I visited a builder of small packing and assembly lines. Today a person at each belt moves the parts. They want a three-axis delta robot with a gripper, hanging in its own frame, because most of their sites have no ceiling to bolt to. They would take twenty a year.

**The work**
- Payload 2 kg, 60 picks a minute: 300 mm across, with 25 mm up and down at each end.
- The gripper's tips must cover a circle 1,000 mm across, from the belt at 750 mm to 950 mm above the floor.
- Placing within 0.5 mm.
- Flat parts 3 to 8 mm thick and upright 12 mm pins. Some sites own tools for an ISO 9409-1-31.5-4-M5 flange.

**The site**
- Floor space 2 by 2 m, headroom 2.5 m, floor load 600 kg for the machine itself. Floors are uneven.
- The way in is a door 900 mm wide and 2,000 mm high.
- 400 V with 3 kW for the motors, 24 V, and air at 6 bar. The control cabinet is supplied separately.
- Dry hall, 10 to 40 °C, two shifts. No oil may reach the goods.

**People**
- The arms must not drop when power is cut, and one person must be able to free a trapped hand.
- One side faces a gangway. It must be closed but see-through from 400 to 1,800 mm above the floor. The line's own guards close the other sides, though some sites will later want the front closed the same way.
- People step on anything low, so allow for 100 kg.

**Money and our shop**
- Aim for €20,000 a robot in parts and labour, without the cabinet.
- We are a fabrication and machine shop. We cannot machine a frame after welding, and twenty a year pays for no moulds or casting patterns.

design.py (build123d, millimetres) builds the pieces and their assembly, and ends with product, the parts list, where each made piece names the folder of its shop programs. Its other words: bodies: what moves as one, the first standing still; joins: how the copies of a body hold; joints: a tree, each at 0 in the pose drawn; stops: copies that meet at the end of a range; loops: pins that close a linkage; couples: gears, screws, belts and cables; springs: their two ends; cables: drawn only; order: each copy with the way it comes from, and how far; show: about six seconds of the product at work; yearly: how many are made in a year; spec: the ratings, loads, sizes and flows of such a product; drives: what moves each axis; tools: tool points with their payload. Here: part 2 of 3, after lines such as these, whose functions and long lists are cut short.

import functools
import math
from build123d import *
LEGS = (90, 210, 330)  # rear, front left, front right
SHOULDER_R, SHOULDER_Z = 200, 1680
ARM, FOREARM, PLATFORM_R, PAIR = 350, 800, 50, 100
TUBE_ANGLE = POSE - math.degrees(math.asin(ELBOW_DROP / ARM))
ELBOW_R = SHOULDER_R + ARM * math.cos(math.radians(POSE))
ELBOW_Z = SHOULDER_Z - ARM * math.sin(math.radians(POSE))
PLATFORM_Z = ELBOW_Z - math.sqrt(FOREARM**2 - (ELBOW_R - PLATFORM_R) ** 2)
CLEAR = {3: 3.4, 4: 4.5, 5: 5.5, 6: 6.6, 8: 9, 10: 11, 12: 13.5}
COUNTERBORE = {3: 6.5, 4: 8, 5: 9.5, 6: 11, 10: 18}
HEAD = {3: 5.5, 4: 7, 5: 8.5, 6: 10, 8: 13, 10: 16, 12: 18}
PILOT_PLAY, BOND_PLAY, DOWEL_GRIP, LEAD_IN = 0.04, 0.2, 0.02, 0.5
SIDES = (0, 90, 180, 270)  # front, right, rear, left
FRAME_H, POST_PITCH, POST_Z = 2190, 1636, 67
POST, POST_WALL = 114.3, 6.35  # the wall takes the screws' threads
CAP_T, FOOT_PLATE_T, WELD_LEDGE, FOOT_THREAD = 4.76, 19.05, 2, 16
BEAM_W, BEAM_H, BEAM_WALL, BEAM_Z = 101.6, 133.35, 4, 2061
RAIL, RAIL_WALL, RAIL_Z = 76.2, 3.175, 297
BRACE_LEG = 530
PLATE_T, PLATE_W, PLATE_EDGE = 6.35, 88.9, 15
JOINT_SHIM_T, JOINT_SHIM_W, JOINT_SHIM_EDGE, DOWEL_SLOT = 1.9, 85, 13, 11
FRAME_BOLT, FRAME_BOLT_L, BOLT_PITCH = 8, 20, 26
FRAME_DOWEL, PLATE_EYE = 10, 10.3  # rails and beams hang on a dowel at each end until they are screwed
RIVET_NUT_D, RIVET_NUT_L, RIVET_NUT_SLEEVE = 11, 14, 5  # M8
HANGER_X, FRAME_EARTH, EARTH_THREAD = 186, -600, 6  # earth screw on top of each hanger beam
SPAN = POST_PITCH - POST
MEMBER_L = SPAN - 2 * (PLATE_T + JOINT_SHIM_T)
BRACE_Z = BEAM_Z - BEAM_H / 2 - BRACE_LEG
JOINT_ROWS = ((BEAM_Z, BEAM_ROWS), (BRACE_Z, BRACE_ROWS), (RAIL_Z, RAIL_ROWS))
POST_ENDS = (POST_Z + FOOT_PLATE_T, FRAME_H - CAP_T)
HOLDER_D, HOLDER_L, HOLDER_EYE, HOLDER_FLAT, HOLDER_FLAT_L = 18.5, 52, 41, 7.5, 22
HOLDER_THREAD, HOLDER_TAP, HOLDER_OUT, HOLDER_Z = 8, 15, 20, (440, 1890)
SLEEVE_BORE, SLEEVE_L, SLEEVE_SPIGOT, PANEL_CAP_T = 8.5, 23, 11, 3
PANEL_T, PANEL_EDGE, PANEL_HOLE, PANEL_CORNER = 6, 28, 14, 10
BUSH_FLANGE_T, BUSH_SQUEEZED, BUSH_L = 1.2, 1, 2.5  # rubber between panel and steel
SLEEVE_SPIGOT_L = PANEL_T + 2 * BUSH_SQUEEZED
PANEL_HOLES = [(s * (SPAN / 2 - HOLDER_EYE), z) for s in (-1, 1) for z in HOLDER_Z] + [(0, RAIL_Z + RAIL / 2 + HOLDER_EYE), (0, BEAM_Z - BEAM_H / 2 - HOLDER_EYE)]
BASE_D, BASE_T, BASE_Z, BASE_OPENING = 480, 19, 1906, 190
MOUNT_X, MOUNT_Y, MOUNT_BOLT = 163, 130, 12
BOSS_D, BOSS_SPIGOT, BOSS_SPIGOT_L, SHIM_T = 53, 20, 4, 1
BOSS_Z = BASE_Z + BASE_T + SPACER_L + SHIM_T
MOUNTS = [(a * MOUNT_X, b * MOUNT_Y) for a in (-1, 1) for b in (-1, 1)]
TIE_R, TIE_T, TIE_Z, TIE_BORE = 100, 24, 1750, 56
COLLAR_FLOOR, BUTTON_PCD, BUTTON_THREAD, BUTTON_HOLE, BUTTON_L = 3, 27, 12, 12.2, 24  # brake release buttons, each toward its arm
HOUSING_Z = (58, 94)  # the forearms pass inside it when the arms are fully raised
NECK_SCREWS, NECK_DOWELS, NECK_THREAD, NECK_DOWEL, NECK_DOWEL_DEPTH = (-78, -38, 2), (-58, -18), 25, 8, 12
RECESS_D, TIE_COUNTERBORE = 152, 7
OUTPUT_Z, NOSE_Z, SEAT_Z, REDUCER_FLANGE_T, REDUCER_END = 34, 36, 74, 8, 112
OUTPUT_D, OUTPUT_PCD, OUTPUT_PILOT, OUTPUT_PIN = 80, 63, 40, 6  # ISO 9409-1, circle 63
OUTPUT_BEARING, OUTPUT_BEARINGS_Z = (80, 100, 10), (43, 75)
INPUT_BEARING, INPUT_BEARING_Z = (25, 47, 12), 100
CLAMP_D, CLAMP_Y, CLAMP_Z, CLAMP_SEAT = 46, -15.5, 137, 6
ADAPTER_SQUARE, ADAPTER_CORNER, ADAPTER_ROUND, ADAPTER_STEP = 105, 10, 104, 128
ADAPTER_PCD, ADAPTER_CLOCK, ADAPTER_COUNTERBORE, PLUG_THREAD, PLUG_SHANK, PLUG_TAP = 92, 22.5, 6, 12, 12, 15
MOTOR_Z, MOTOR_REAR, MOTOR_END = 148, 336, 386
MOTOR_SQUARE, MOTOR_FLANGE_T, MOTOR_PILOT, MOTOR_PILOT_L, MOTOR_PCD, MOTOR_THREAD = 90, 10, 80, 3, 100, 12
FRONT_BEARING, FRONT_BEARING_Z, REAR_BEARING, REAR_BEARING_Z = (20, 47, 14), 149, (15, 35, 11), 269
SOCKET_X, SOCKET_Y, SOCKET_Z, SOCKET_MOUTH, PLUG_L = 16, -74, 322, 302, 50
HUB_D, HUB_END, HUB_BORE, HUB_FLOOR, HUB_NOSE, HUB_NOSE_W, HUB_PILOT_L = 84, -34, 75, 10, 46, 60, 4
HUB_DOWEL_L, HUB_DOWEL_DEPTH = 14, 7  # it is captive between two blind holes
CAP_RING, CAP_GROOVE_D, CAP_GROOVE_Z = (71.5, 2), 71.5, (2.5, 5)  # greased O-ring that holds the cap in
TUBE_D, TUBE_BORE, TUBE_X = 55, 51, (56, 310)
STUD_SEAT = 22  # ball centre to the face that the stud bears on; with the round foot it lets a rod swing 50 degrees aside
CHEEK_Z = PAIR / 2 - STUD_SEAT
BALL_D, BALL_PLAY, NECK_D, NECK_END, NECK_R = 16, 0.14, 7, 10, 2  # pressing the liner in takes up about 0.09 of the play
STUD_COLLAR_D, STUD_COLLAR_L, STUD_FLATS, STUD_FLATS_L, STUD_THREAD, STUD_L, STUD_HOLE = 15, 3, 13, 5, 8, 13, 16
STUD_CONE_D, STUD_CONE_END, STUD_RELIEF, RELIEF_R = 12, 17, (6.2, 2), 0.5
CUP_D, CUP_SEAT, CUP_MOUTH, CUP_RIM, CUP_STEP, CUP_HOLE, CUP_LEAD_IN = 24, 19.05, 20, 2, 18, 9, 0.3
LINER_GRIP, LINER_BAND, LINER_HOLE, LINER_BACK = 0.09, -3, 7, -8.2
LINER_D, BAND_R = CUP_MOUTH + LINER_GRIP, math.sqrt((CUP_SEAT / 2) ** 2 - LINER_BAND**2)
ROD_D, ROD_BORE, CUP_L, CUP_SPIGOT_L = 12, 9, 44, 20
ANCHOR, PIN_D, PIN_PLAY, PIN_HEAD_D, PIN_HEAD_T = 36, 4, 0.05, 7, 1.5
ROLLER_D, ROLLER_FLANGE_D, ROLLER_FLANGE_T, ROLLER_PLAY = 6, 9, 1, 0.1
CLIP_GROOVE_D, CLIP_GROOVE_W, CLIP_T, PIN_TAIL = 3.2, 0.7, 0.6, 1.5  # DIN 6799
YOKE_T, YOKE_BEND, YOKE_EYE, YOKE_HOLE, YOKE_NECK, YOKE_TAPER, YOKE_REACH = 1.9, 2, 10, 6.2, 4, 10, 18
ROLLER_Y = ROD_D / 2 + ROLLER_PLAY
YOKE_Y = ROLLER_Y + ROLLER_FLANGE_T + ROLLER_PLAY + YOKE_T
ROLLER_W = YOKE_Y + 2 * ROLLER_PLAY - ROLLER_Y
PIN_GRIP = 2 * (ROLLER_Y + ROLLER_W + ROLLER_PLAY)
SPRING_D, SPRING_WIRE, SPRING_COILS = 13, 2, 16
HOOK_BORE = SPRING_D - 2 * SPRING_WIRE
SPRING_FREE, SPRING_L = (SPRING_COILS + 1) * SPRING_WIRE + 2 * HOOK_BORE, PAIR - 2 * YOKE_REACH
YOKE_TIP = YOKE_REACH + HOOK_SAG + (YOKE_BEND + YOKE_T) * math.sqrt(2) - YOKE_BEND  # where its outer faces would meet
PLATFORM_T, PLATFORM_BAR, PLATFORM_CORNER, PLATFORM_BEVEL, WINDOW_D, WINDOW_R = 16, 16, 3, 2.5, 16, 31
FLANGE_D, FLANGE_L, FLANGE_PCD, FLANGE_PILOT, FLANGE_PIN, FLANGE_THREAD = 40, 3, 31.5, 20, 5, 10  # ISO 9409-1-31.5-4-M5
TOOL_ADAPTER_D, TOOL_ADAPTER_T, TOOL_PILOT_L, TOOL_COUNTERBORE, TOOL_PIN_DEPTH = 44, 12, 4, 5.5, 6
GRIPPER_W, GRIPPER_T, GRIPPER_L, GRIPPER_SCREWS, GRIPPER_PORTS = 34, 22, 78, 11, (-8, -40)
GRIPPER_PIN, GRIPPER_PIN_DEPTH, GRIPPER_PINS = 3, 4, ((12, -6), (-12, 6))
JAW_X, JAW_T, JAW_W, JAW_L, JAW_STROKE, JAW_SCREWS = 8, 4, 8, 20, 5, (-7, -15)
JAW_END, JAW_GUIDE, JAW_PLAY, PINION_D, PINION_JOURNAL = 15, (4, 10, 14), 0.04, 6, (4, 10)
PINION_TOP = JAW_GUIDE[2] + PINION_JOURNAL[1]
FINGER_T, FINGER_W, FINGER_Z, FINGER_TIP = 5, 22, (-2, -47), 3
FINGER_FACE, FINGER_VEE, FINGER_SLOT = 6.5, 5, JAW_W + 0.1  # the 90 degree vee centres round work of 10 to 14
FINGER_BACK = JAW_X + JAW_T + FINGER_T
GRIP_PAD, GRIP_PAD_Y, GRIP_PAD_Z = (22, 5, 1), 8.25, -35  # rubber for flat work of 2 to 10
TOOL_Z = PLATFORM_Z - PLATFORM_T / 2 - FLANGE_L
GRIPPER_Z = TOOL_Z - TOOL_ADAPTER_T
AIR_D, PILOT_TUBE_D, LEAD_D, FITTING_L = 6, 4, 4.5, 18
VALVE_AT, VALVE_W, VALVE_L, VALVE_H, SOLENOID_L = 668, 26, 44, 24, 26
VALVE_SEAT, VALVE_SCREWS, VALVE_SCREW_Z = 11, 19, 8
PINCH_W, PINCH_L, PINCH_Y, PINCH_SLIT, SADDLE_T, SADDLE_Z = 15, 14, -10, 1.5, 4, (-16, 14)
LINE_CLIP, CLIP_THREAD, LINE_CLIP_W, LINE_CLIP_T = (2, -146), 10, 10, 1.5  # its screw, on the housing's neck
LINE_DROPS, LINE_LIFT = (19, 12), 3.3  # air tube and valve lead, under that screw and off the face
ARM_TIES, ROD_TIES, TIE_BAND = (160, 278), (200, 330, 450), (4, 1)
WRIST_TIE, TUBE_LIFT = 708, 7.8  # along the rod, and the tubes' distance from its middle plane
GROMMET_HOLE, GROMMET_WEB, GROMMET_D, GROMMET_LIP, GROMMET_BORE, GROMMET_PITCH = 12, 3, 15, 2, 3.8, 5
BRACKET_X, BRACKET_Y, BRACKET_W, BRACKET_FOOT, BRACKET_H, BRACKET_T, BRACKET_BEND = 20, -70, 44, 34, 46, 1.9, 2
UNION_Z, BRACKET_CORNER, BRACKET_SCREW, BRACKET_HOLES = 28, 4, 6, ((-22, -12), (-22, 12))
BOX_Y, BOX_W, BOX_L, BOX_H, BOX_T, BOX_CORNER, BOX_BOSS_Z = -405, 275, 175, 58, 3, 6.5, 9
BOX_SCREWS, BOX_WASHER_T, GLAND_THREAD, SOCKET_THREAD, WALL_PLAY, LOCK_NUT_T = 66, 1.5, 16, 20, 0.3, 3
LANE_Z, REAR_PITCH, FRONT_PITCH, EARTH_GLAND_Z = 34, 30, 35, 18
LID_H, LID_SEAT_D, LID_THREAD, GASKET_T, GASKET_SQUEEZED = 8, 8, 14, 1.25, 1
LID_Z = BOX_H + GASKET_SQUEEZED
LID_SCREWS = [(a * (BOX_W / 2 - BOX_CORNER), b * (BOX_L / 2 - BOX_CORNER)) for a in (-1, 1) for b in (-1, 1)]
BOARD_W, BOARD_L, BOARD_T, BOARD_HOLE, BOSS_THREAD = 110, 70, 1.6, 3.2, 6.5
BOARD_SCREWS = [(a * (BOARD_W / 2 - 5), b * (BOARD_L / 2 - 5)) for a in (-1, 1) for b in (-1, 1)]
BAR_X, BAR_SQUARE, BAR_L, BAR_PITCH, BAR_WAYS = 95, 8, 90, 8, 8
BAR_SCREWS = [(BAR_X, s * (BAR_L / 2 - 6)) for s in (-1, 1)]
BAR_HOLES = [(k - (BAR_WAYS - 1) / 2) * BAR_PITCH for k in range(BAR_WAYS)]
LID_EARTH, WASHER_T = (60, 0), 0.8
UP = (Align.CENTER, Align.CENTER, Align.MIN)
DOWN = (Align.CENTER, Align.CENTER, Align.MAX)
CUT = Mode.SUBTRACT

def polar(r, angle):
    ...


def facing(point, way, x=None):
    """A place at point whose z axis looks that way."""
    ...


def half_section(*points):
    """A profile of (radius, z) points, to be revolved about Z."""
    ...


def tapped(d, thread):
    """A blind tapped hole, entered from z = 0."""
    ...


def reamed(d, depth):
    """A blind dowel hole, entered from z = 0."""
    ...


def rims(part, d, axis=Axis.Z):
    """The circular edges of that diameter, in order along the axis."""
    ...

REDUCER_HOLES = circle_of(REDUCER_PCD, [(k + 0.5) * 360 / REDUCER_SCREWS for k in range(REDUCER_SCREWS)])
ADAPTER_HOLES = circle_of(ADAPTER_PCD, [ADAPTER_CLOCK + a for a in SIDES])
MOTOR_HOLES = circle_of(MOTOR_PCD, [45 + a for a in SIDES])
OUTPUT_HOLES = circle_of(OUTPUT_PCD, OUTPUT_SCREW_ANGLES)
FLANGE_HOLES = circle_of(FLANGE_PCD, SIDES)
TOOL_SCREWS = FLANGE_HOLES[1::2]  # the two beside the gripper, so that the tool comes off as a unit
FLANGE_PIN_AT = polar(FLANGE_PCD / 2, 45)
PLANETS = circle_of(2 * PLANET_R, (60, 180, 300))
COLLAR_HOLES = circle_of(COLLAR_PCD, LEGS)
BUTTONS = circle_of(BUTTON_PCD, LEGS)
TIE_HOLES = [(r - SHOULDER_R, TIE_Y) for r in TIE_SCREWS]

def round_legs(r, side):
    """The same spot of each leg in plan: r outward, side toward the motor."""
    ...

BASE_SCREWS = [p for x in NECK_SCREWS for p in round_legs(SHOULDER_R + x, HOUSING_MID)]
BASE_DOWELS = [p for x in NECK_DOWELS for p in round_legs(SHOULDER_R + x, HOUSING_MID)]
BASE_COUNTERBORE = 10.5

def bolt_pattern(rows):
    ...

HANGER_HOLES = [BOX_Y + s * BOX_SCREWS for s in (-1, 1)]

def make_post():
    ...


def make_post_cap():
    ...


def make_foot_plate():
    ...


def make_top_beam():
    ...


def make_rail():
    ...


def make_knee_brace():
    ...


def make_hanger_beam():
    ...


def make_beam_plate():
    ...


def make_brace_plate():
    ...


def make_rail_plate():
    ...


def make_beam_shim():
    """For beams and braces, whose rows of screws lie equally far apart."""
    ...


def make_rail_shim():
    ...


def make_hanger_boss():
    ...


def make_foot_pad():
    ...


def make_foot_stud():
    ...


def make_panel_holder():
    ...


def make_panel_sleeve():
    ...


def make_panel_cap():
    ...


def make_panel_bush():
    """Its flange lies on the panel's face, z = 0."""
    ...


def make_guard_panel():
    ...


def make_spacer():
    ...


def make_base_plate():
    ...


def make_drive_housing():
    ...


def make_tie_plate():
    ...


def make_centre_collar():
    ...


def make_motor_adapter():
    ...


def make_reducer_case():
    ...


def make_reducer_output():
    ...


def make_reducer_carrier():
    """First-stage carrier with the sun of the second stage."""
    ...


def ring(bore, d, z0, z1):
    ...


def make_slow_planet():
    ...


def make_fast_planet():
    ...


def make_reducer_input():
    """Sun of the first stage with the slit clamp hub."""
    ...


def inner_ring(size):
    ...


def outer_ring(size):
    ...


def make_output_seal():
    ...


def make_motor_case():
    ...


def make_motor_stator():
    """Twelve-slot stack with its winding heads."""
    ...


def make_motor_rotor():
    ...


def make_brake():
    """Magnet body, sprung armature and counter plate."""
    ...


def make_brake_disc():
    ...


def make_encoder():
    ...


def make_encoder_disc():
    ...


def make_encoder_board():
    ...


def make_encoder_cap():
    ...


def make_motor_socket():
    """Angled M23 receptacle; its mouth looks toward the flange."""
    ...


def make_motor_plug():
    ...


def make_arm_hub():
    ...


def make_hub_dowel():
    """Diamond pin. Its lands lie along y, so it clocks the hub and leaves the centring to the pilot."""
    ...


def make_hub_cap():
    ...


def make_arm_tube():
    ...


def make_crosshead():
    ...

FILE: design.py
# ---------------------------------------------------------------- ball joints and forearms
def make_ball_stud():
    """The ball's centre is the origin; the thread points along +z."""
    r, neck, collar, stud = (BALL_D - BALL_PLAY) / 2, NECK_D / 2, STUD_COLLAR_D / 2, STUD_THREAD / 2
    throat, end = math.sqrt(r**2 - neck**2), STUD_SEAT + STUD_L
    relief_r, relief_end, collar_z = STUD_RELIEF[0] / 2, STUD_SEAT + STUD_RELIEF[1], STUD_SEAT - STUD_COLLAR_L
    with BuildPart() as ball:
        with BuildSketch(Plane.XZ) as profile:
            with BuildLine():
                ThreePointArc((0, -r), (r, 0), (neck, throat))
                Polyline((neck, throat), (neck, NECK_END), (STUD_CONE_D / 2, STUD_CONE_END), (collar, collar_z), (collar, STUD_SEAT),
                         (relief_r, STUD_SEAT), (relief_r, relief_end), (stud, relief_end), (stud, end - 1), (stud - 1, end), (0, end), (0, -r))
            make_face()
            fillet(profile.vertices().filter_by(lambda v: abs(v.X - neck) < 1e-6), NECK_R)
            fillet(profile.vertices().filter_by(lambda v: abs(v.X - relief_r) < 1e-6), RELIEF_R)
        revolve(axis=Axis.Z)
        with Locations(*[(s * (STUD_FLATS / 2 + 2), 0, STUD_SEAT) for s in (-1, 1)]):
            Box(4, STUD_COLLAR_D, STUD_FLATS_L, align=DOWN, mode=CUT)
    return ball.part


def make_cup_holder():
    """The ball's centre is the origin; the rod runs along +z and the cup opens toward +x."""
    r, shank, spigot, end = CUP_D / 2, ROD_D / 2, (ROD_BORE - BOND_PLAY) / 2, CUP_L + CUP_SPIGOT_L
    throat = math.sqrt(r**2 - shank**2)
    with BuildPart() as holder:
        with BuildSketch(Plane.XZ) as profile:
            with BuildLine():
                ThreePointArc((0, -r), (r, 0), (shank, throat))
                Polyline((shank, throat), (shank, CUP_L), (spigot, CUP_L), (spigot, end - LEAD_IN), (spigot - LEAD_IN, end), (0, end), (0, -r))
            make_face()
            fillet(profile.vertices().sort_by_distance((shank, throat, 0))[0], 2 * NECK_R)
        revolve(axis=Axis.Z)
        with Locations((CUP_RIM, 0, CUP_STEP)):
            Box(CUP_D, CUP_D + 2, 2 * CUP_D, align=(Align.MIN, Align.CENTER, Align.MAX), mode=CUT)
        with BuildSketch() as seat:
            with BuildLine():
                back, mouth = (-math.sqrt(CUP_SEAT**2 - CUP_HOLE**2) / 2, CUP_HOLE / 2), CUP_MOUTH / 2
                RadiusArc(back, (LINER_BAND, BAND_R), CUP_SEAT / 2)
                Polyline((LINER_BAND, BAND_R), (LINER_BAND, mouth), (CUP_RIM - CUP_LEAD_IN, mouth), (CUP_RIM, mouth + CUP_LEAD_IN), (CUP_RIM, 0), (-CUP_D, 0), (-CUP_D, CUP_HOLE / 2), back)
            make_face()
        revolve(axis=Axis.X, mode=CUT)
        with Locations(facing((0, 0, ANCHOR), (0, 1, 0))):
            Hole(PIN_D / 2)
    return holder.part


def make_cup_liner():
    """Opens toward +z, and is pressed in flush with the cup's rim."""
    rim, outer, inner, hole = LINER_D / 2, CUP_SEAT / 2, BALL_D / 2, LINER_HOLE / 2
    heel, throat, equator = (math.sqrt(outer**2 - LINER_BACK**2), LINER_BACK), (hole, -math.sqrt(inner**2 - hole**2)), (inner, 0)
    with BuildPart() as liner:
        with BuildSketch(Plane.XZ):
            with BuildLine():
                RadiusArc((BAND_R, LINER_BAND), heel, outer)
                Polyline(heel, (hole, LINER_BACK), throat)
                RadiusArc(equator, throat, inner)
                Polyline(equator, (inner, CUP_RIM - LEAD_IN), (inner + LEAD_IN, CUP_RIM), (rim, CUP_RIM), (rim, LINER_BAND), (BAND_R, LINER_BAND))
            make_face()
        revolve(axis=Axis.Z)
    return liner.part


def make_forearm_rod():
    return ring(ROD_BORE, ROD_D, CUP_L, FOREARM - CUP_L)


def make_spring_pin():
    r, half, groove = (PIN_D - PIN_PLAY) / 2, PIN_GRIP / 2, CLIP_GROOVE_D / 2
    end = half + CLIP_GROOVE_W + PIN_TAIL
    with BuildPart() as pin:
        revolve(half_section(
            (0, -half - PIN_HEAD_T), (PIN_HEAD_D / 2, -half - PIN_HEAD_T), (PIN_HEAD_D / 2, -half), (r, -half), (r, half), (groove, half),
            (groove, half + CLIP_GROOVE_W), (r, half + CLIP_GROOVE_W), (r, end - 0.4), (r - 0.4, end), (0, end)), Axis.Z)
    return pin.part


def make_spring_roller():
    """Rolls between pin and yoke; its flange keeps the yoke off the rod."""
    with BuildPart() as roller:
        Cylinder(ROLLER_FLANGE_D / 2, ROLLER_FLANGE_T, align=UP)
        Cylinder(ROLLER_D / 2, ROLLER_W, align=UP)
        Hole(PIN_D / 2)
    return roller.part


YOKE_TOUCH = polar(YOKE_EYE / 2, math.degrees(math.atan2(YOKE_NECK / 2, YOKE_TAPER) + math.acos(YOKE_EYE / 2 / math.hypot(YOKE_TAPER, YOKE_NECK / 2))))


def make_spring_yoke():
    """Its pin lies along y, and the spring hooks into its vee, toward +x."""
    (x, z), eye, neck, knee = YOKE_TOUCH, YOKE_EYE / 2, YOKE_NECK / 2, YOKE_TIP - YOKE_Y
    with BuildPart() as yoke:
        with BuildSketch():
            with BuildLine():
                FilletPolyline((-YOKE_EYE, -YOKE_Y), (knee, -YOKE_Y), (YOKE_TIP, 0), (knee, YOKE_Y), (-YOKE_EYE, YOKE_Y), radius=YOKE_BEND + YOKE_T)
                offset(amount=YOKE_T, side=Side.LEFT)
            make_face()
        extrude(amount=YOKE_EYE, both=True)
        with BuildSketch(Plane.XZ):
            with BuildLine():
                Polyline((x, -z), (YOKE_TAPER, -neck), (YOKE_TIP, -neck), (YOKE_TIP, neck), (YOKE_TAPER, neck), (x, z))
                ThreePointArc((x, z), (-eye, 0), (x, -z))
            make_face()
            Circle(YOKE_HOLE / 2, mode=CUT)
        extrude(amount=2 * YOKE_Y, both=True, mode=Mode.INTERSECT)
    return yoke.part


def make_spring():
    return ring(HOOK_BORE, SPRING_D, 0, SPRING_L)


# ---------------------------------------------------------------- platform and gripper
PLATFORM_TAPS = [((x, y, 0), (*polar(s, leg + 90), 0)) for s in (-1, 1) for leg, (x, y) in zip(LEGS, round_legs(PLATFORM_R, s * CHEEK_Z))]
WINDOWS = [polar(WINDOW_R, leg + 60) for leg in LEGS]


def make_platform():
    out, back = PLATFORM_R + PLATFORM_BAR / 2, PLATFORM_R - PLATFORM_BAR / 2 - PLATFORM_CORNER
    corners = [round_legs(r, s * CHEEK_Z)[k] for k in range(3) for r, s in ((back, -1), (out, -1), (out, 1), (back, 1))]
    face = -PLATFORM_T / 2 - FLANGE_L
    with BuildPart() as platform:
        with BuildSketch() as outline:
            Polygon(*corners, align=None)
            fillet(outline.vertices().filter_by(lambda v: math.hypot(v.X, v.Y) > out), 1)
            fillet(outline.vertices().filter_by(lambda v: math.hypot(v.X, v.Y) < out), PLATFORM_CORNER + 1)
            with Locations(*WINDOWS[:2]):
                Circle(WINDOW_D / 2, mode=CUT)
        extrude(amount=PLATFORM_T / 2, both=True)
        with Locations(facing((*WINDOWS[2], -PLATFORM_T / 2), (0, 0, -1))):  # the third keeps a web for the grommet of the gripper's tubes
            CounterBoreHole(GROMMET_HOLE / 2, WINDOW_D / 2, PLATFORM_T - GROMMET_WEB)
        with Locations((0, 0, PLATFORM_T / 2)):
            with PolarLocations(out, 3, LEGS[0]):  # bevels that clear the rods' ends
                Box(PLATFORM_BEVEL * math.sqrt(2), 2 * CHEEK_Z, PLATFORM_BEVEL * math.sqrt(2), rotation=(0, 45, 0), mode=CUT)
        with Locations((0, 0, face)):
            Cylinder(FLANGE_D / 2, FLANGE_L, align=UP)
        Hole(FLANGE_PILOT / 2)
        mouths = rims(platform, WINDOW_D).group_by(Axis.Z)
        chamfer([*mouths[0], *mouths[-1], rims(platform, GROMMET_HOLE)[-1], rims(platform, FLANGE_PILOT)[0]], LEAD_IN)
        with Locations(*[facing((x, y, face), (0, 0, -1)) for x, y in FLANGE_HOLES]):
            add(tapped(5, FLANGE_THREAD), mode=CUT)
        with Locations(facing((*FLANGE_PIN_AT, face), (0, 0, -1))):
            add(reamed(FLANGE_PIN, TOOL_PIN_DEPTH), mode=CUT)
        with Locations(*[facing(at, way) for at, way in PLATFORM_TAPS]):
            add(tapped(STUD_THREAD, STUD_HOLE), mode=CUT)
    return platform.part


GRIPPER_HOLES = [(s * GRIPPER_SCREWS / 2, 0) for s in (-1, 1)]


def make_tool_adapter():
    with BuildPart() as adapter:
        Cylinder(TOOL_ADAPTER_D / 2, TOOL_ADAPTER_T, align=DOWN)
        Cylinder((FLANGE_PILOT - PILOT_PLAY) / 2, TOOL_PILOT_L, align=UP)
        chamfer(rims(adapter, TOOL_ADAPTER_D) + [rims(adapter, FLANGE_PILOT - PILOT_PLAY)[-1]], LEAD_IN)
        with Locations(*[facing((x, y, -TOOL_ADAPTER_T), (0, 0, -1)) for x, y in TOOL_SCREWS]):
            CounterBoreHole(CLEAR[5] / 2, COUNTERBORE[5] / 2, TOOL_COUNTERBORE)
        with Locations(*[facing((x, y, -TOOL_ADAPTER_T), (0, 0, -1)) for x, y in GRIPPER_PINS]):
            add(reamed(GRIPPER_PIN, GRIPPER_PIN_DEPTH), mode=CUT)
        with Locations(FLANGE_PIN_AT):
            Hole(FLANGE_PIN / 2)
        with Locations(*GRIPPER_HOLES):
            Hole(CLEAR[4] / 2)
    return adapter.part


def make_gripper_body():
    with BuildPart() as body:
        with BuildSketch() as outline:
            Rectangle(GRIPPER_W, GRIPPER_T)
            chamfer(outline.vertices(), 2)
        extrude(amount=-GRIPPER_L)
        with Locations(*GRIPPER_HOLES):
            Hole(4 / 2, 11)
        with Locations(*GRIPPER_PINS):
            Hole(GRIPPER_PIN / 2, GRIPPER_PIN_DEPTH + 1)
        with Locations(*[facing((GRIPPER_W / 2, 0, z), (1, 0, 0)) for z in GRIPPER_PORTS]):
            Hole(5 / 2, 6)
        with Locations((0, 0, -GRIPPER_L)):  # T-slot for the jaws
            Box(2 * JAW_END, JAW_W + 2 * JAW_PLAY, JAW_GUIDE[0], align=UP, mode=CUT)
            with Locations((0, 0, JAW_GUIDE[0] - JAW_PLAY)):
                Box(2 * JAW_END, JAW_W + 6 + 2 * JAW_PLAY, JAW_GUIDE[2] - JAW_GUIDE[0] + 2 * JAW_PLAY, align=UP, mode=CUT)
            Cylinder(PINION_JOURNAL[0] / 2 + JAW_PLAY, PINION_TOP, align=UP, mode=CUT)
            with Locations((0, 0, PINION_TOP + 1)):
                Cylinder(PINION_D / 2 + JAW_PLAY, 2 + 2 * JAW_PLAY, mode=CUT)
    return body.part


def make_gripper_pinion():
    with BuildPart() as pinion:
        with Locations((0, 0, JAW_GUIDE[1] + JAW_PLAY)):
            Cylinder(PINION_D / 2, JAW_GUIDE[2] - JAW_GUIDE[1] - JAW_PLAY, align=UP)
        with Locations((0, 0, JAW_GUIDE[2])):
            Cylinder(PINION_JOURNAL[0] / 2, PINION_JOURNAL[1], align=UP)
        with Locations((0, 0, PINION_TOP + 1)):  # thrust collar
            Cylinder(PINION_D / 2, 2)
    return pinion.part


def make_gripper_jaw():
    """Origin under the body's middle; its rack runs past the pinion."""
    neck, slide, rack = JAW_GUIDE
    with BuildPart() as jaw:
        with Locations((JAW_END, 0, 0)):
            Box(JAW_END - JAW_STROKE, JAW_W, neck, align=(Align.MAX, Align.CENTER, Align.MIN))
        with Locations((JAW_END, 0, neck)):
            Box(JAW_END - JAW_STROKE, JAW_W + 6, slide - neck, align=(Align.MAX, Align.CENTER, Align.MIN))
        with Locations((JAW_END, JAW_W / 2 + 3, slide)):
            Box(JAW_END + 2, JAW_W / 2 + 3 - PINION_D / 2 - JAW_PLAY, rack - slide, align=(Align.MAX, Align.MAX, Align.MIN))
        with Locations((JAW_X, 0, 0)):
            Box(JAW_T, JAW_W, JAW_L, align=(Align.MIN, Align.CENTER, Align.MAX))
        with Locations(*[facing((JAW_X, 0, z), (1, 0, 0)) for z in JAW_SCREWS]):
            Hole(3 / 2, JAW_T)
    return jaw.part


def make_finger():
    top, tip = FINGER_Z
    with BuildPart() as finger:
        with BuildSketch(Plane.XY.offset(tip)):
            with Locations((FINGER_FACE, 0)):
                Rectangle(FINGER_BACK - FINGER_FACE, FINGER_W, align=(Align.MIN, Align.CENTER))
                RegularPolygon(FINGER_VEE, 4, mode=CUT)
        extrude(amount=top - tip)
        chamfer(finger.edges().filter_by(Axis.Y).group_by(Axis.Z)[0].sort_by(Axis.X)[-1], FINGER_TIP)
        with BuildSketch(Plane.YZ.offset(FINGER_FACE)):  # the jaw's tongue keys the finger
            SlotCenterToCenter(2 * JAW_L, FINGER_SLOT, rotation=90)
        extrude(amount=JAW_X + JAW_T - FINGER_FACE, mode=CUT)
        with Locations(*[facing((FINGER_BACK, 0, z), (1, 0, 0)) for z in JAW_SCREWS]):
            Hole(CLEAR[3] / 2)
    return finger.part


def make_finger_pad():
    with BuildPart() as pad:
        Box(*GRIP_PAD, align=UP)
    return pad.part


# ---------------------------------------------------------------- air
PINCH_Z = SADDLE_Z[0] + PINCH_L / 2
VALVE_INLET = ((0, VALVE_SEAT + VALVE_H, 0), (0, 1, 0))
VALVE_OUTLETS = [((VALVE_W / 2, VALVE_SEAT + 15, z), (1, 0, 0)) for z in (-10, 10)]


def make_valve():
    """Lies along the rod (z), on its +y side."""
    with BuildPart() as valve:
        with Locations((0, VALVE_SEAT, 0)):
            Box(VALVE_W, VALVE_H, VALVE_L, align=(Align.CENTER, Align.MIN, Align.CENTER))
            with Locations((0, 1, -VALVE_L / 2)):
                Box(VALVE_W - 6, VALVE_H - 2, SOLENOID_L, align=(Align.CENTER, Align.MIN, Align.MAX))
        chamfer(valve.edges().filter_by(Axis.Z), 0.8)
        with Locations(*[facing((s * VALVE_SCREWS / 2, VALVE_SEAT, VALVE_SCREW_Z), (0, -1, 0)) for s in (-1, 1)]):
            Hole(3 / 2, 9)
        with Locations(*[facing(*port) for port in (VALVE_INLET, *VALVE_OUTLETS)]):
            Hole(5 / 2, 6)
        with Locations(*[facing((0, VALVE_SEAT + VALVE_H, z), (0, 1, 0)) for z in (-14, 14)]):  # sintered exhaust silencers
            Cylinder(4, 7, align=UP)
    return valve.part


def make_valve_clamp():
    with BuildPart() as clamp:
        with BuildSketch(Plane.XY.offset(SADDLE_Z[0])):
            with Locations((0, VALVE_SEAT)):
                Rectangle(VALVE_W + 2, SADDLE_T, align=(Align.CENTER, Align.MAX))
        extrude(amount=SADDLE_Z[1] - SADDLE_Z[0])
        with BuildSketch(Plane.XY.offset(SADDLE_Z[0])):
            Circle(ROD_D / 2 + 3)
            with Locations((0, VALVE_SEAT)):
                Rectangle(PINCH_W, VALVE_SEAT - PINCH_Y + 5, align=(Align.CENTER, Align.MAX))
            Circle(ROD_D / 2, mode=CUT)
            Rectangle(PINCH_SLIT, 2 * PINCH_W, align=(Align.CENTER, Align.MAX), mode=CUT)
        extrude(amount=PINCH_L)
        with Locations(facing((0, PINCH_Y, PINCH_Z), (1, 0, 0)), *[facing((s * VALVE_SCREWS / 2, 0, VALVE_SCREW_Z), (0, 1, 0)) for s in (-1, 1)]):
            Hole(CLEAR[3] / 2)
    return clamp.part


def push_in(tube):
    with BuildPart() as fitting:
        revolve(half_section((1, -4), (5 / 2, -4), (5 / 2, 0), (tube / 2 + 2.5, 0), (tube / 2 + 2.5, FITTING_L - 3), (tube / 2 + 1, FITTING_L - 3), (tube / 2 + 1, FITTING_L - 1.5),
                             (tube / 2 + 2.5, FITTING_L - 1.5), (tube / 2 + 2.5, FITTING_L), (tube / 2, FITTING_L), (tube / 2, 5), (1, 5)), Axis.Z)
    return fitting.part


def make_air_bracket():
    """The upright's outer face is x = 0, and the foot lies on z = 0."""
    with BuildPart() as bracket:
        with BuildSketch(Plane.XZ):
            with BuildLine():
                FilletPolyline((-BRACKET_FOOT, 0), (0, 0), (0, BRACKET_H), radius=BRACKET_BEND + BRACKET_T)
                offset(amount=BRACKET_T, side=Side.LEFT)
            make_face()
        extrude(amount=BRACKET_W / 2, both=True)
        fillet(bracket.edges().filter_by(Axis.X).group_by(Axis.Z)[-1] + bracket.edges().filter_by(Axis.Z).group_by(Axis.X)[0], BRACKET_CORNER)
        with Locations(*BRACKET_HOLES):
            Hole(CLEAR[BRACKET_SCREW] / 2)
        with Locations(facing((0, 0, UNION_Z), (1, 0, 0))):
            Hole((GLAND_THREAD + WALL_PLAY) / 2)
    return bracket.part


def make_tube_grommet():
    """Snaps into the web of a window, whose top is z = 0, and grips both tubes."""
    waist, lip, under = GROMMET_HOLE / 2, GROMMET_D / 2, -GROMMET_WEB
    with BuildPart() as grommet:
        revolve(half_section((0, GROMMET_LIP), (lip - 1, GROMMET_LIP), (lip, GROMMET_LIP - 1), (lip, 0), (waist, 0), (waist, under), (lip - 0.5, under),
                             (waist - 0.5, under - GROMMET_LIP), (0, under - GROMMET_LIP)), Axis.Z)
        with Locations((-GROMMET_PITCH / 2, 0), (GROMMET_PITCH / 2, 0)):
            Hole(GROMMET_BORE / 2)
    return grommet.part


def make_line_clip():
    """Holds the air tube and the valve lead side by side; the origin is under its screw."""
    t, near, far, high = LINE_CLIP_T, LINE_DROPS[1] - LEAD_D / 2 - 0.3, LINE_DROPS[0] + LINE_LIFT, 2 * LINE_LIFT
    with BuildPart() as clip:
        with BuildSketch(Plane.YZ):
            Polygon((-5, 0), (near, 0), (near, high), (far, high), (far, 0), (far + t, 0), (far + t, high + t), (near - t, high + t), (near - t, t), (-5, t), align=None)
        extrude(amount=LINE_CLIP_W / 2, both=True)
        Hole(CLEAR[4] / 2)
    return clip.part

def cable_tie(d, wide, high):
    """Round a tube of diameter d, and over lines on its +y side that are so wide and high."""
    width, thickness = TIE_BAND
    with BuildPart() as tie:
        with BuildSketch():
            for grow, mode in ((thickness, Mode.ADD), (0, CUT)):
                with BuildSketch(mode=mode):
                    Circle(d / 2 + grow)
                    with Locations((0, d / 2)):
                        RectangleRounded(wide + 2 * grow, 2 * (high + grow), 2 + grow)
            with Locations((0, -d / 2 - thickness / 2)):
                Rectangle(5, 4, align=(Align.CENTER, Align.MAX))
        extrude(amount=width / 2, both=True)
    return tie.part


# ---------------------------------------------------------------- connection box
LANES = (0, 2, 5, 1, 3, 6, 4)  # power 1-3, beside each encoders 1-3, and 24 V
SUPPLY_LANE, BUTTON_LANE, EARTH_LANE = 6, 7, 8
REAR_WALL = [facing(((lane - 2.5) * REAR_PITCH, BOX_L / 2, LANE_Z), (0, 1, 0), (1, 0, 0)) for lane in (*LANES, -1)]  # the last takes the buttons' leads
END_WALL = facing((BOX_W / 2, 0, EARTH_GLAND_Z), (1, 0, 0), (0, 1, 0))
FRONT_WALL = [facing(((lane - 3) * FRONT_PITCH, -BOX_L / 2, LANE_Z), (0, -1, 0), (1, 0, 0)) for lane in LANES]
FRONT_THREADS = [SOCKET_THREAD] * 6 + [GLAND_THREAD]


def box_wall(z):
    """The enclosure's wall with its corner bosses."""
    with BuildSketch(Plane.XY.offset(z)) as wall:
        RectangleRounded(BOX_W, BOX_L, BOX_CORNER)
        Rectangle(BOX_W - 2 * BOX_T, BOX_L - 2 * BOX_T, mode=CUT)
        with Locations(*LID_SCREWS):
            RectangleRounded(2 * BOX_CORNER, 2 * BOX_CORNER, BOX_CORNER / 2)
        RectangleRounded(BOX_W, BOX_L, BOX_CORNER, mode=Mode.INTERSECT)
    return wall.sketch


def make_box_base():
    with BuildPart() as base:
        with BuildSketch():
            RectangleRounded(BOX_W, BOX_L, BOX_CORNER)
        extrude(amount=BOX_T)
        extrude(box_wall(0), BOX_H)
        for d, spots in ((3, BOARD_SCREWS), (4, BAR_SCREWS)):
            with Locations(*[(x, y, BOX_BOSS_Z) for x, y in spots]):
                Cylinder(d + 0.5, BOX_BOSS_Z, align=DOWN)
                Hole(d / 2, BOSS_THREAD)
        with Locations(*[(x, y, BOX_H) for x, y in LID_SCREWS]):
            Hole(4 / 2, LID_THREAD)
        with Locations((0, -BOX_SCREWS), (0, BOX_SCREWS)):
            Hole(CLEAR[8] / 2)
        for place, d in [*zip(FRONT_WALL, FRONT_THREADS), *[(place, GLAND_THREAD) for place in (*REAR_WALL, END_WALL)]]:
            with Locations(place):
                Hole((d + WALL_PLAY) / 2, 2 * BOX_T)
    return base.part


def make_box_gasket():
    with BuildPart() as gasket:
        extrude(box_wall(BOX_H), GASKET_T)
        with Locations(*[(x, y, LID_Z) for x, y in LID_SCREWS]):
            Hole(LID_SEAT_D / 2)
    return gasket.part


def make_box_lid():
    with BuildPart() as lid:
        with BuildSketch(Plane.XY.offset(LID_Z + LID_H)):
            RectangleRounded(BOX_W, BOX_L, BOX_CORNER)
        extrude(amount=-BOX_T)
        extrude(box_wall(LID_Z), LID_H)
        with Locations(*[(x, y, LID_Z) for x, y in LID_SCREWS]):  # seats that limit the gasket's squeeze
            Cylinder(LID_SEAT_D / 2, GASKET_SQUEEZED, align=DOWN)
            Hole(CLEAR[4] / 2)
        with Locations(facing((*LID_EARTH, LID_Z), (0, 0, -1))):
            Cylinder(4.5, LID_H, align=DOWN)
            Hole(4 / 2, BOSS_THREAD)
    return lid.part


def make_earth_bar():
    """With its clamping screws."""
    with BuildPart() as bar:
        Box(BAR_SQUARE, BAR_L, BAR_SQUARE, align=UP)
        with Locations(*[(0, y, BAR_SQUARE) for y in BAR_HOLES]):
            Cylinder(3, 4, align=UP)
        with Locations(*[facing((0, y, BAR_SQUARE / 2), (1, 0, 0)) for y in BAR_HOLES]):
            Hole(2.25)
        with Locations(*[(0, y) for _, y in BAR_SCREWS]):
            Hole(CLEAR[4] / 2)
    return bar.part


def make_brake_board():
    with BuildPart() as board:
        with BuildSketch():
            Rectangle(BOARD_W, BOARD_L)
            with Locations(*BOARD_SCREWS):
                Circle(BOARD_HOLE / 2, mode=CUT)
        extrude(amount=BOARD_T)
    return board.part


def wall_fitting(thread, flats, nose, length, bore):
    """Gland, receptacle or air union, with its flange on a wall whose face is z = 0."""
    with BuildPart() as fitting:
        Cylinder(thread / 2, 8, align=DOWN)
        Cylinder(nose / 2, length, align=UP)
        chamfer(fitting.edges().sort_by(Axis.Z)[-1], 1)
        with BuildSketch():
            RegularPolygon(flats / 2, 6, major_radius=False)
        extrude(amount=4)
        if bore:
            Hole(bore / 2)
        else:
            with Locations((0, 0, length)):  # keyed mouth
                Cylinder(nose / 2 - 2, length / 2, align=DOWN, mode=CUT)
                with Locations((nose / 2 - 2, 0, 0)):
                    Box(2, 2, length / 2, align=DOWN)
    return fitting.part


def make_release_button():
    r = BUTTON_THREAD / 2
    with BuildPart() as button:
        revolve(half_section((0, 4 - BUTTON_L), (r - 1, 4 - BUTTON_L), (r - 1, -12), (r, -12), (r, 0), (r + 1, 0), (r + 1, 0.7), (r, 1.5), (4, 1.5), (4, 1), (0, 1)), Axis.Z)
        with Locations((0, 0, -BUTTON_L)):  # terminals
            Box(6, 0.6, 4, align=UP)
    return button.part


# ---------------------------------------------------------------- standard parts
@functools.cache
def cap_screw(d, length):
    tip = min(0.12 * d, 0.6)
    with BuildPart() as screw:
        revolve(half_section((0, -length), (d / 2 - tip, -length), (d / 2, tip - length), (d / 2, 0), (HEAD[d] / 2, 0), (HEAD[d] / 2, 0.9 * d), (HEAD[d] / 2 - 0.09 * d, d), (0, d)), Axis.Z)
        with BuildSketch(Plane.XY.offset(d)):
            RegularPolygon({3: 2.5, 4: 3, 5: 4, 6: 5, 8: 6, 10: 8, 12: 10}[d] / 2, 6, major_radius=False)
        extrude(amount=-0.55 * d, mode=CUT)
    return screw.part


@functools.cache
def button_screw(d, length):
    head, tip = {4: 7.6, 8: 14}[d] / 2, min(0.12 * d, 0.6)
    with BuildPart() as screw:
        revolve(half_section((0, -length), (d / 2 - tip, -length), (d / 2, tip - length), (d / 2, 0), (head, 0), (head, 0.08 * d), (0.9 * head, 0.22 * d), (0.42 * head, 0.55 * d), (0, 0.55 * d)), Axis.Z)
        with BuildSketch(Plane.XY.offset(0.55 * d)):
            RegularPolygon(0.31 * d, 6, major_radius=False)
        extrude(amount=-0.33 * d, mode=CUT)
    return screw.part


@functools.cache
def dowel(d, length):
    with BuildPart() as pin:
        Cylinder(d / 2, length, align=UP)
        chamfer(pin.edges().filter_by(GeomType.CIRCLE), 0.1 * d)
    return pin.part


def threaded_rod(d, length):
    with BuildPart() as rod:
        Cylinder(d / 2, length, align=DOWN)
        chamfer(rod.edges().filter_by(GeomType.CIRCLE), 0.6)
    return rod.part


def hex_nut(d, flats, height):
    with BuildPart() as nut:
        with BuildSketch():
            RegularPolygon(flats / 2, 6, major_radius=False)
            Circle(d / 2, mode=CUT)
        extrude(amount=height)
    return nut.part


def hex_bolt(d, length, flats, height):
    with BuildPart() as bolt:
        Cylinder(d / 2, length, align=DOWN)
        chamfer(bolt.edges().sort_by(Axis.Z)[0], 0.6)
        with BuildSketch():
            RegularPolygon(flats / 2, 6, major_radius=False)
        extrude(amount=height)
    return bolt.part


def make_rivet_nut():
    """Flush head; drawn without the bulge that setting raises behind the wall."""
    with BuildPart() as nut:
        Cylinder(RIVET_NUT_D / 2, RIVET_NUT_L, align=DOWN)
        CounterBoreHole(HOLDER_THREAD / 2, CLEAR[HOLDER_THREAD] / 2, RIVET_NUT_SLEEVE)
    return nut.part


def make_cap_ring():
    with BuildPart() as seal:
        Torus((CAP_RING[0] + CAP_RING[1]) / 2, CAP_RING[1] / 2)
    return seal.part


def make_screw_plug():
    with BuildPart() as plug:
        Cylinder(PLUG_THREAD / 2, PLUG_SHANK, align=DOWN)
        Cylinder(8.5, 3, align=UP)
        with BuildSketch(Plane.XY.offset(3)):
            RegularPolygon(3, 6, major_radius=False)
        extrude(amount=-7, mode=CUT)
    return plug.part


def make_pin_clip():
    with BuildPart() as clip:
        with BuildSketch():
            Circle(3.5)
            Circle(CLIP_GROOVE_D / 2, mode=CUT)
            Rectangle(4, 2.7, align=(Align.MIN, Align.CENTER), mode=CUT)
        extrude(amount=CLIP_T)
    return clip.part


# ---------------------------------------------------------------- places
SIDE_AT = [Rot(0, 0, a) * Pos(0, -POST_PITCH / 2, 0) for a in SIDES]
END_AT = [side * Rot(0, 0, a) for side in SIDE_AT for a in (0, 180)]
POST_AT = [Rot(0, 0, a) * Pos(-POST_PITCH / 2, -POST_PITCH / 2, 0) for a in SIDES]
PLATE_AT = [[end * facing((JOINT_SHIM_T - SPAN / 2, 0, z), (1, 0, 0), (0, 1, 0)) for end in END_AT] for z, _ in JOINT_ROWS]
SHIM_AT = [[end * facing((-SPAN / 2, 0, z + sum(rows) / 2), (1, 0, 0), (0, (-1) ** k, 0)) for k, end in enumerate(END_AT)] for z, rows in JOINT_ROWS]
BRACE_AT = facing((BRACE_LEG / 2 - MEMBER_L / 2, 0, BRACE_Z + BRACE_LEG / 2), (0, 1, 0), (1, 0, 1))
FRAME_DOWEL_AT = [plates[k] * Pos(0, 0, -JOINT_SHIM_T - POST_WALL) for k in range(8) for plates in PLATE_AT[::2]]
BOLT_AT = [[end * Pos(x, y, PLATE_T) for end, (_, rows) in zip(ends, JOINT_ROWS) for x, y in bolt_pattern(rows)] for ends in zip(*PLATE_AT)]
ABOVE_BRACE = slice(9, 12)  # only a spanner has room there
HANGER_AT = [Pos(s * HANGER_X, 0, BEAM_Z) * Rot(0, 0, s * 90) for s in (-1, 1)]
FIXING_AT = [side * place for side in SIDE_AT for place in (
    *[facing((s * SPAN / 2, -HOLDER_OUT, z), (-s, 0, 0), (0, -1, 0)) for s in (-1, 1) for z in HOLDER_Z],
    facing((0, -HOLDER_OUT, RAIL_Z + RAIL / 2), (0, 0, 1), (0, -1, 0)),
    facing((0, -HOLDER_OUT, BEAM_Z - BEAM_H / 2), (0, 0, -1), (0, -1, 0)))]
HOLDER_AT = FIXING_AT[18:] + FIXING_AT[1:6:2]  # left, and the front's upper three; its low ones come with its panel
RIVET_NUT_AT = [place for k in range(4) for place in FIXING_AT[6 * k + 4:6 * k + 6]] + [beam * Pos(x, 0, POST / 2) for beam in HANGER_AT for x in HANGER_HOLES]
SLEEVE_AT = [holder * facing((HOLDER_FLAT, 0, HOLDER_EYE), (1, 0, 0)) for holder in HOLDER_AT]
PANEL_AT = SIDE_AT[3] * facing((0, -HOLDER_OUT - HOLDER_FLAT - SLEEVE_L - BUSH_SQUEEZED, 0), (0, -1, 0), (1, 0, 0))
BUSH_AT = [PANEL_AT * facing((x, y, z), (0, 0, s)) for z, s in ((0, -1), (PANEL_T, 1)) for x, y in PANEL_HOLES]

LEG_AT = [Rot(0, 0, leg) for leg in LEGS]
DRIVE_AT = [leg * Pos(SHOULDER_R, 0, SHOULDER_Z) * Rot(-90, 0, 0) for leg in LEG_AT]
ARM_AT = [drive * Rot(0, 0, TUBE_ANGLE) for drive in DRIVE_AT]
ROD_WAY = Vector(PLATFORM_R - ELBOW_R, 0, PLATFORM_Z - ELBOW_Z).normalized()
ROD_AT = [leg * facing((ELBOW_R, s * PAIR / 2, ELBOW_Z), ROD_WAY, (0, -s, 0)) for leg in LEG_AT for s in (-1, 1)]
CUP_AT = [rod * end for rod in ROD_AT for end in (Location(), Pos(0, 0, FOREARM) * Rot(180, 0, 0))]
PIN_AT = [cup * facing((0, 0, ANCHOR), (0, 1, 0), (1, 0, 0)) for cup in CUP_AT]
YOKE_AT = [cup * Pos(0, 0, ANCHOR) for cup in CUP_AT]
SPRING_CUPS = [(4 * leg + end, 4 * leg + end + 2) for leg in range(3) for end in (0, 1)]
SPRING_AT = [YOKE_AT[k] * facing((YOKE_REACH, 0, 0), (1, 0, 0)) for k, _ in SPRING_CUPS]
JAW_AT = [Pos(0, 0, GRIPPER_Z - GRIPPER_L) * Rot(0, 0, a) for a in (0, 180)]
AIR_ARM, AIR_ROD = ARM_AT[1], ROD_AT[3]  # the front left arm and its front rod carry the air line
CLIP_AT = DRIVE_AT[1] * Pos(*LINE_CLIP, HOUSING_Z[1])
VALVE_PLACE = AIR_ROD * Pos(0, 0, VALVE_AT)
ARM_TIE_AT = [AIR_ARM * facing((x, 0, 0), (1, 0, 0), (0, 0, 1)) for x in ARM_TIES]
ROD_TIE_AT = [AIR_ROD * Pos(0, 0, z) for z in ROD_TIES]
WRIST_TIE_AT = AIR_ROD * Pos(0, 0, WRIST_TIE)
GROMMET_AT = Pos(*WINDOWS[2], PLATFORM_Z + PLATFORM_T / 2)
FITTING_AT = [Pos(0, 0, GRIPPER_Z) * facing((GRIPPER_W / 2, 0, z), (1, 0, 0)) for z in GRIPPER_PORTS] + [VALVE_PLACE * facing(*port) for port in VALVE_OUTLETS]
INLET_AT = VALVE_PLACE * facing(*VALVE_INLET)
BOX_AT = Pos(HANGER_X, BOX_Y, BEAM_Z + POST / 2)
GLAND_AT = [BOX_AT * place for place in (*REAR_WALL, END_WALL)]
FRONT_AT = [BOX_AT * place for place in FRONT_WALL]
BRACKET_AT = Pos(HANGER_X + BRACKET_X, BRACKET_Y, BEAM_Z + POST / 2)
UNION_AT = BRACKET_AT * facing((0, 0, UNION_Z), (1, 0, 0))
BUTTON_AT = [facing((x, y, TIE_Z), (0, 0, -1)) for x, y in BUTTONS]
PLUG_AT = [drive * Pos(s * SOCKET_X, SOCKET_Y, SOCKET_MOUTH) for drive in DRIVE_AT for s in (-1, 1)]
FLIP = Rot(180, 0, 0)
LID_EARTH_AT = BOX_AT * Pos(*LID_EARTH, LID_Z) * FLIP
FRAME_EARTH_AT = [beam * Pos(FRAME_EARTH, 0, POST / 2) for beam in HANGER_AT]


def at_each(places, piece):
    return [place * piece for place in places]


def spread(places, spots, z=0, turn=Location()):
    return [place * Pos(x, y, z) * turn for place in places for x, y in spots]


if __name__ == "__main__":
    here, middle = [Location()], [(0, 0)]
    assembly = Compound(children=[
        *at_each(POST_AT, make_post()),  # Post
        *at_each(spread(POST_AT, middle, POST_ENDS[1]), make_post_cap()),  # Post cap
        *at_each(spread(POST_AT, middle, POST_Z), make_foot_plate()),  # Foot plate
        *at_each(POST_AT, make_foot_pad()),  # Foot pad
        *at_each(POST_AT, make_foot_stud()),  # Foot stud
        *at_each(spread(POST_AT, middle, POST_Z, FLIP), hex_nut(FOOT_THREAD, 24, 14.8)),  # Foot nut
        *at_each(spread(SIDE_AT, middle, BEAM_Z), make_top_beam()),  # Top beam
        *at_each(spread(SIDE_AT, middle, RAIL_Z), make_rail()),  # Rail
        *at_each([end * BRACE_AT for end in END_AT], make_knee_brace()),  # Knee brace
        *at_each(PLATE_AT[0], make_beam_plate()),  # Beam plate
        *at_each(PLATE_AT[1], make_brace_plate()),  # Brace plate
        *at_each(PLATE_AT[2], make_rail_plate()),  # Rail plate
        *at_each(SHIM_AT[0] + SHIM_AT[1], make_beam_shim()),  # Beam shim
        *at_each(SHIM_AT[2], make_rail_shim()),  # Rail shim
        *at_each(FRAME_DOWEL_AT, dowel(FRAME_DOWEL, 16)),  # Frame dowel
        *at_each([p for bolts in BOLT_AT for p in bolts[:ABOVE_BRACE.start] + bolts[ABOVE_BRACE.stop:]], cap_screw(FRAME_BOLT, FRAME_BOLT_L)),  # Frame screw
        *at_each([p for bolts in BOLT_AT for p in bolts[ABOVE_BRACE]], hex_bolt(FRAME_BOLT, FRAME_BOLT_L, 13, 5.3)),  # Brace bolt
        *at_each(HANGER_AT, make_hanger_beam()),  # Hanger beam
        *at_each(RIVET_NUT_AT, make_rivet_nut()),  # Rivet nut
        *at_each(spread(here, MOUNTS, BOSS_Z), make_hanger_boss()),  # Hanger boss
        *at_each(HOLDER_AT, make_panel_holder()),  # Panel holder
        *at_each(spread(HOLDER_AT, middle, HOLDER_TAP - 2), threaded_rod(HOLDER_THREAD, 30)),  # Holder stud
        *at_each(SLEEVE_AT, make_panel_sleeve()),  # Panel sleeve
        *at_each(spread(SLEEVE_AT, middle, SLEEVE_L + SLEEVE_SPIGOT_L), make_panel_cap()),  # Panel cap
        *at_each(spread(SLEEVE_AT, middle, SLEEVE_L + SLEEVE_SPIGOT_L + PANEL_CAP_T), button_screw(HOLDER_THREAD, 45)),  # Panel screw
        PANEL_AT * make_guard_panel(),  # Guard panel-1
        *at_each(BUSH_AT, make_panel_bush()),  # Panel bush

        Pos(0, 0, BASE_Z) * make_base_plate(),  # Base plate-1
        *at_each(spread(here, MOUNTS, BASE_Z + BASE_T), make_spacer()),  # Spacer
        *at_each(spread(here, MOUNTS, BOSS_Z - SHIM_T), ring(CLEAR[MOUNT_BOLT], BOSS_D, 0, SHIM_T)),  # Mount shim
        *at_each(spread(here, MOUNTS, BASE_Z, FLIP), cap_screw(MOUNT_BOLT, 90)),  # Mount screw
        *at_each(DRIVE_AT, make_drive_housing()),  # Drive housing
        *at_each(spread(here, BASE_SCREWS, BASE_Z + BASE_T - BASE_COUNTERBORE), cap_screw(10, 30)),  # Housing screw
        *at_each(spread(here, BASE_DOWELS, BASE_Z - NECK_DOWEL_DEPTH), dowel(NECK_DOWEL, 24)),  # Housing dowel
        Pos(0, 0, TIE_Z) * make_tie_plate(),  # Tie plate-1
        *at_each(spread(DRIVE_AT, TIE_HOLES, HOUSING_Z[1] - TIE_COUNTERBORE), cap_screw(6, 40)),  # Tie screw
        Pos(0, 0, TIE_Z + TIE_T) * make_centre_collar(),  # Centre collar-1
        *at_each(spread(here, COLLAR_HOLES, TIE_Z + ADAPTER_COUNTERBORE, FLIP), cap_screw(5, 25)),  # Collar screw
        *at_each(BUTTON_AT, make_release_button()),  # Release button
        *at_each(spread(BUTTON_AT, middle, -COLLAR_FLOOR, FLIP), hex_nut(BUTTON_THREAD, 14, 2.5)),  # Button nut

        *at_each(DRIVE_AT, make_reducer_case()),  # Reducer case
        *at_each(ARM_AT, make_reducer_output()),  # Reducer output
        *at_each(DRIVE_AT, make_reducer_carrier()),  # Reducer carrier
        *at_each(DRIVE_AT, make_reducer_input()),  # Reducer input
        *at_each(spread(ARM_AT, PLANETS), make_slow_planet()),  # Slow planet
        *at_each(spread(DRIVE_AT, PLANETS), make_fast_planet()),  # Fast planet
        *at_each([d * Pos(0, 0, z) for d in DRIVE_AT for z in OUTPUT_BEARINGS_Z], inner_ring(OUTPUT_BEARING)),  # Output bearing inner
        *at_each([d * Pos(0, 0, z) for d in DRIVE_AT for z in OUTPUT_BEARINGS_Z], outer_ring(OUTPUT_BEARING)),  # Output bearing outer
        *at_each(spread(DRIVE_AT, middle, INPUT_BEARING_Z), inner_ring(INPUT_BEARING)),  # Input bearing inner
        *at_each(spread(DRIVE_AT, middle, INPUT_BEARING_Z), outer_ring(INPUT_BEARING)),  # Input bearing outer
        *at_each(DRIVE_AT, make_output_seal()),  # Output seal
        *at_each([d * facing((CLAMP_SEAT, CLAMP_Y, CLAMP_Z), (1, 0, 0)) for d in DRIVE_AT], cap_screw(6, 20)),  # Clamp screw
        *at_each(spread(DRIVE_AT, REDUCER_HOLES, SEAT_Z + REDUCER_FLANGE_T), cap_screw(5, 16)),  # Reducer screw
        *at_each(DRIVE_AT, make_motor_adapter()),  # Motor adapter
        *at_each(spread(DRIVE_AT, ADAPTER_HOLES, MOTOR_Z - ADAPTER_COUNTERBORE), cap_screw(5, 40)),  # Adapter screw
        *at_each([d * facing((ADAPTER_SQUARE / 2, CLAMP_Y, CLAMP_Z), (1, 0, 0)) for d in DRIVE_AT], make_screw_plug()),  # Screw plug

        *at_each(DRIVE_AT, make_motor_case()),  # Motor case
        *at_each(DRIVE_AT, make_motor_stator()),  # Motor stator
        *at_each(DRIVE_AT, make_motor_rotor()),  # Motor rotor
        *at_each(spread(DRIVE_AT, middle, FRONT_BEARING_Z), inner_ring(FRONT_BEARING)),  # Front bearing inner
        *at_each(spread(DRIVE_AT, middle, FRONT_BEARING_Z), outer_ring(FRONT_BEARING)),  # Front bearing outer
        *at_each(spread(DRIVE_AT, middle, REAR_BEARING_Z), inner_ring(REAR_BEARING)),  # Rear bearing inner
        *at_each(spread(DRIVE_AT, middle, REAR_BEARING_Z), outer_ring(REAR_BEARING)),  # Rear bearing outer
        *at_each(DRIVE_AT, make_brake()),  # Brake
        *at_each(DRIVE_AT, make_brake_disc()),  # Brake disc
        *at_each(DRIVE_AT, make_encoder()),  # Encoder
        *at_each(DRIVE_AT, make_encoder_disc()),  # Encoder disc
        *at_each(DRIVE_AT, make_encoder_board()),  # Encoder board
        *at_each(DRIVE_AT, make_encoder_cap()),  # Encoder cap
        *at_each(spread(DRIVE_AT, [(-SOCKET_X, 0), (SOCKET_X, 0)]), make_motor_socket()),  # Motor socket
        *at_each(PLUG_AT, make_motor_plug()),  # Motor plug
        *at_each(spread(DRIVE_AT, MOTOR_HOLES, MOTOR_Z + MOTOR_FLANGE_T), cap_screw(6, 20)),  # Motor screw

        *at_each(ARM_AT, make_arm_hub()),  # Arm hub
        *at_each(spread(ARM_AT, OUTPUT_HOLES, OUTPUT_Z - HUB_FLOOR, FLIP), cap_screw(6, 20)),  # Hub screw
        *at_each(spread(ARM_AT, [(OUTPUT_PCD / 2, 0)], OUTPUT_Z - HUB_DOWEL_DEPTH), make_hub_dowel()),  # Hub dowel
        *at_each(spread(ARM_AT, middle, HUB_END), make_hub_cap()),  # Hub cap
        *at_each(spread(ARM_AT, middle, HUB_END + sum(CAP_GROOVE_Z) / 2), make_cap_ring()),  # Cap ring
        *at_each([a * facing((TUBE_X[0], 0, 0), (1, 0, 0)) for a in ARM_AT], make_arm_tube()),  # Arm tube
        *at_each(ARM_AT, make_crosshead()),  # Crosshead
        *at_each([cup * facing((0, 0, 0), (1, 0, 0), (0, 0, 1)) for cup in CUP_AT], make_ball_stud()),  # Ball stud
        *at_each(ROD_AT, make_forearm_rod()),  # Forearm rod
        *at_each(CUP_AT, make_cup_holder()),  # Cup holder
        *at_each([cup * facing((0, 0, 0), (1, 0, 0)) for cup in CUP_AT], make_cup_liner()),  # Cup liner
        *at_each(PIN_AT, make_spring_pin()),  # Spring pin
        *at_each([pin * turn * Pos(0, 0, ROLLER_Y) for pin in PIN_AT for turn in (FLIP, Location())], make_spring_roller()),  # Spring roller
        *at_each(spread(PIN_AT, middle, PIN_GRIP / 2 + 0.05), make_pin_clip()),  # Pin clip
        *at_each(YOKE_AT, make_spring_yoke()),  # Spring yoke
        *at_each(SPRING_AT, make_spring()),  # Spring

        Pos(0, 0, PLATFORM_Z) * make_platform(),  # Platform-1
        Pos(0, 0, TOOL_Z) * make_tool_adapter(),  # Tool adapter-1
        Pos(*FLANGE_PIN_AT, TOOL_Z - TOOL_PIN_DEPTH) * dowel(FLANGE_PIN, 12),  # Tool dowel-1
        *at_each(spread(here, TOOL_SCREWS, GRIPPER_Z + TOOL_COUNTERBORE, FLIP), cap_screw(5, 14)),  # Tool screw
        Pos(0, 0, GRIPPER_Z) * make_gripper_body(),  # Gripper body-1
        *at_each(spread(here, GRIPPER_PINS, GRIPPER_Z + GRIPPER_PIN_DEPTH, FLIP), dowel(GRIPPER_PIN, 8)),  # Gripper dowel
        *at_each(spread(here, GRIPPER_HOLES, TOOL_Z + TOOL_PILOT_L), cap_screw(4, 25)),  # Gripper screw
        *at_each(JAW_AT, make_gripper_jaw()),  # Gripper jaw
        JAW_AT[0] * make_gripper_pinion(),  # Gripper pinion-1
        *at_each(JAW_AT, make_finger()),  # Finger
        *at_each([jaw * facing((FINGER_FACE, s * GRIP_PAD_Y, GRIP_PAD_Z), (-1, 0, 0), (0, 0, 1)) for jaw in JAW_AT for s in (-1, 1)], make_finger_pad()),  # Finger pad
        *at_each([jaw * facing((FINGER_BACK, 0, z), (1, 0, 0)) for jaw in JAW_AT for z in JAW_SCREWS], cap_screw(3, 8)),  # Finger screw
        VALVE_PLACE * make_valve(),  # Valve-1
        VALVE_PLACE * make_valve_clamp(),  # Valve clamp-1
        VALVE_PLACE * facing((-PINCH_W / 2, PINCH_Y, PINCH_Z), (-1, 0, 0)) * cap_screw(3, 20),  # Pinch screw-1
        VALVE_PLACE * facing((PINCH_W / 2, PINCH_Y, PINCH_Z), (1, 0, 0)) * hex_nut(3, 5.5, 4),  # Valve nut-1
        *at_each([VALVE_PLACE * facing((s * VALVE_SCREWS / 2, VALVE_SEAT - SADDLE_T, VALVE_SCREW_Z), (0, -1, 0)) for s in (-1, 1)], cap_screw(3, 10)),  # Valve screw
        *at_each(FITTING_AT, push_in(PILOT_TUBE_D)),  # Air fitting
        INLET_AT * push_in(AIR_D),  # Inlet fitting-1
        CLIP_AT * make_line_clip(),  # Line clip-1

        CLIP_AT * Pos(0, 0, LINE_CLIP_T) * cap_screw(4, 10),  # Clip screw-1
        *at_each(ARM_TIE_AT, cable_tie(TUBE_D, 16, AIR_D + 0.5)),  # Arm tie
        *at_each(ROD_TIE_AT, cable_tie(ROD_D, ROD_D - 0.2, AIR_D + 0.5)),  # Rod tie
        WRIST_TIE_AT * cable_tie(ROD_D, 2 * PILOT_TUBE_D + 0.2, PILOT_TUBE_D),  # Wrist tie-1
        GROMMET_AT * make_tube_grommet(),  # Tube grommet-1
        BRACKET_AT * make_air_bracket(),  # Air bracket-1
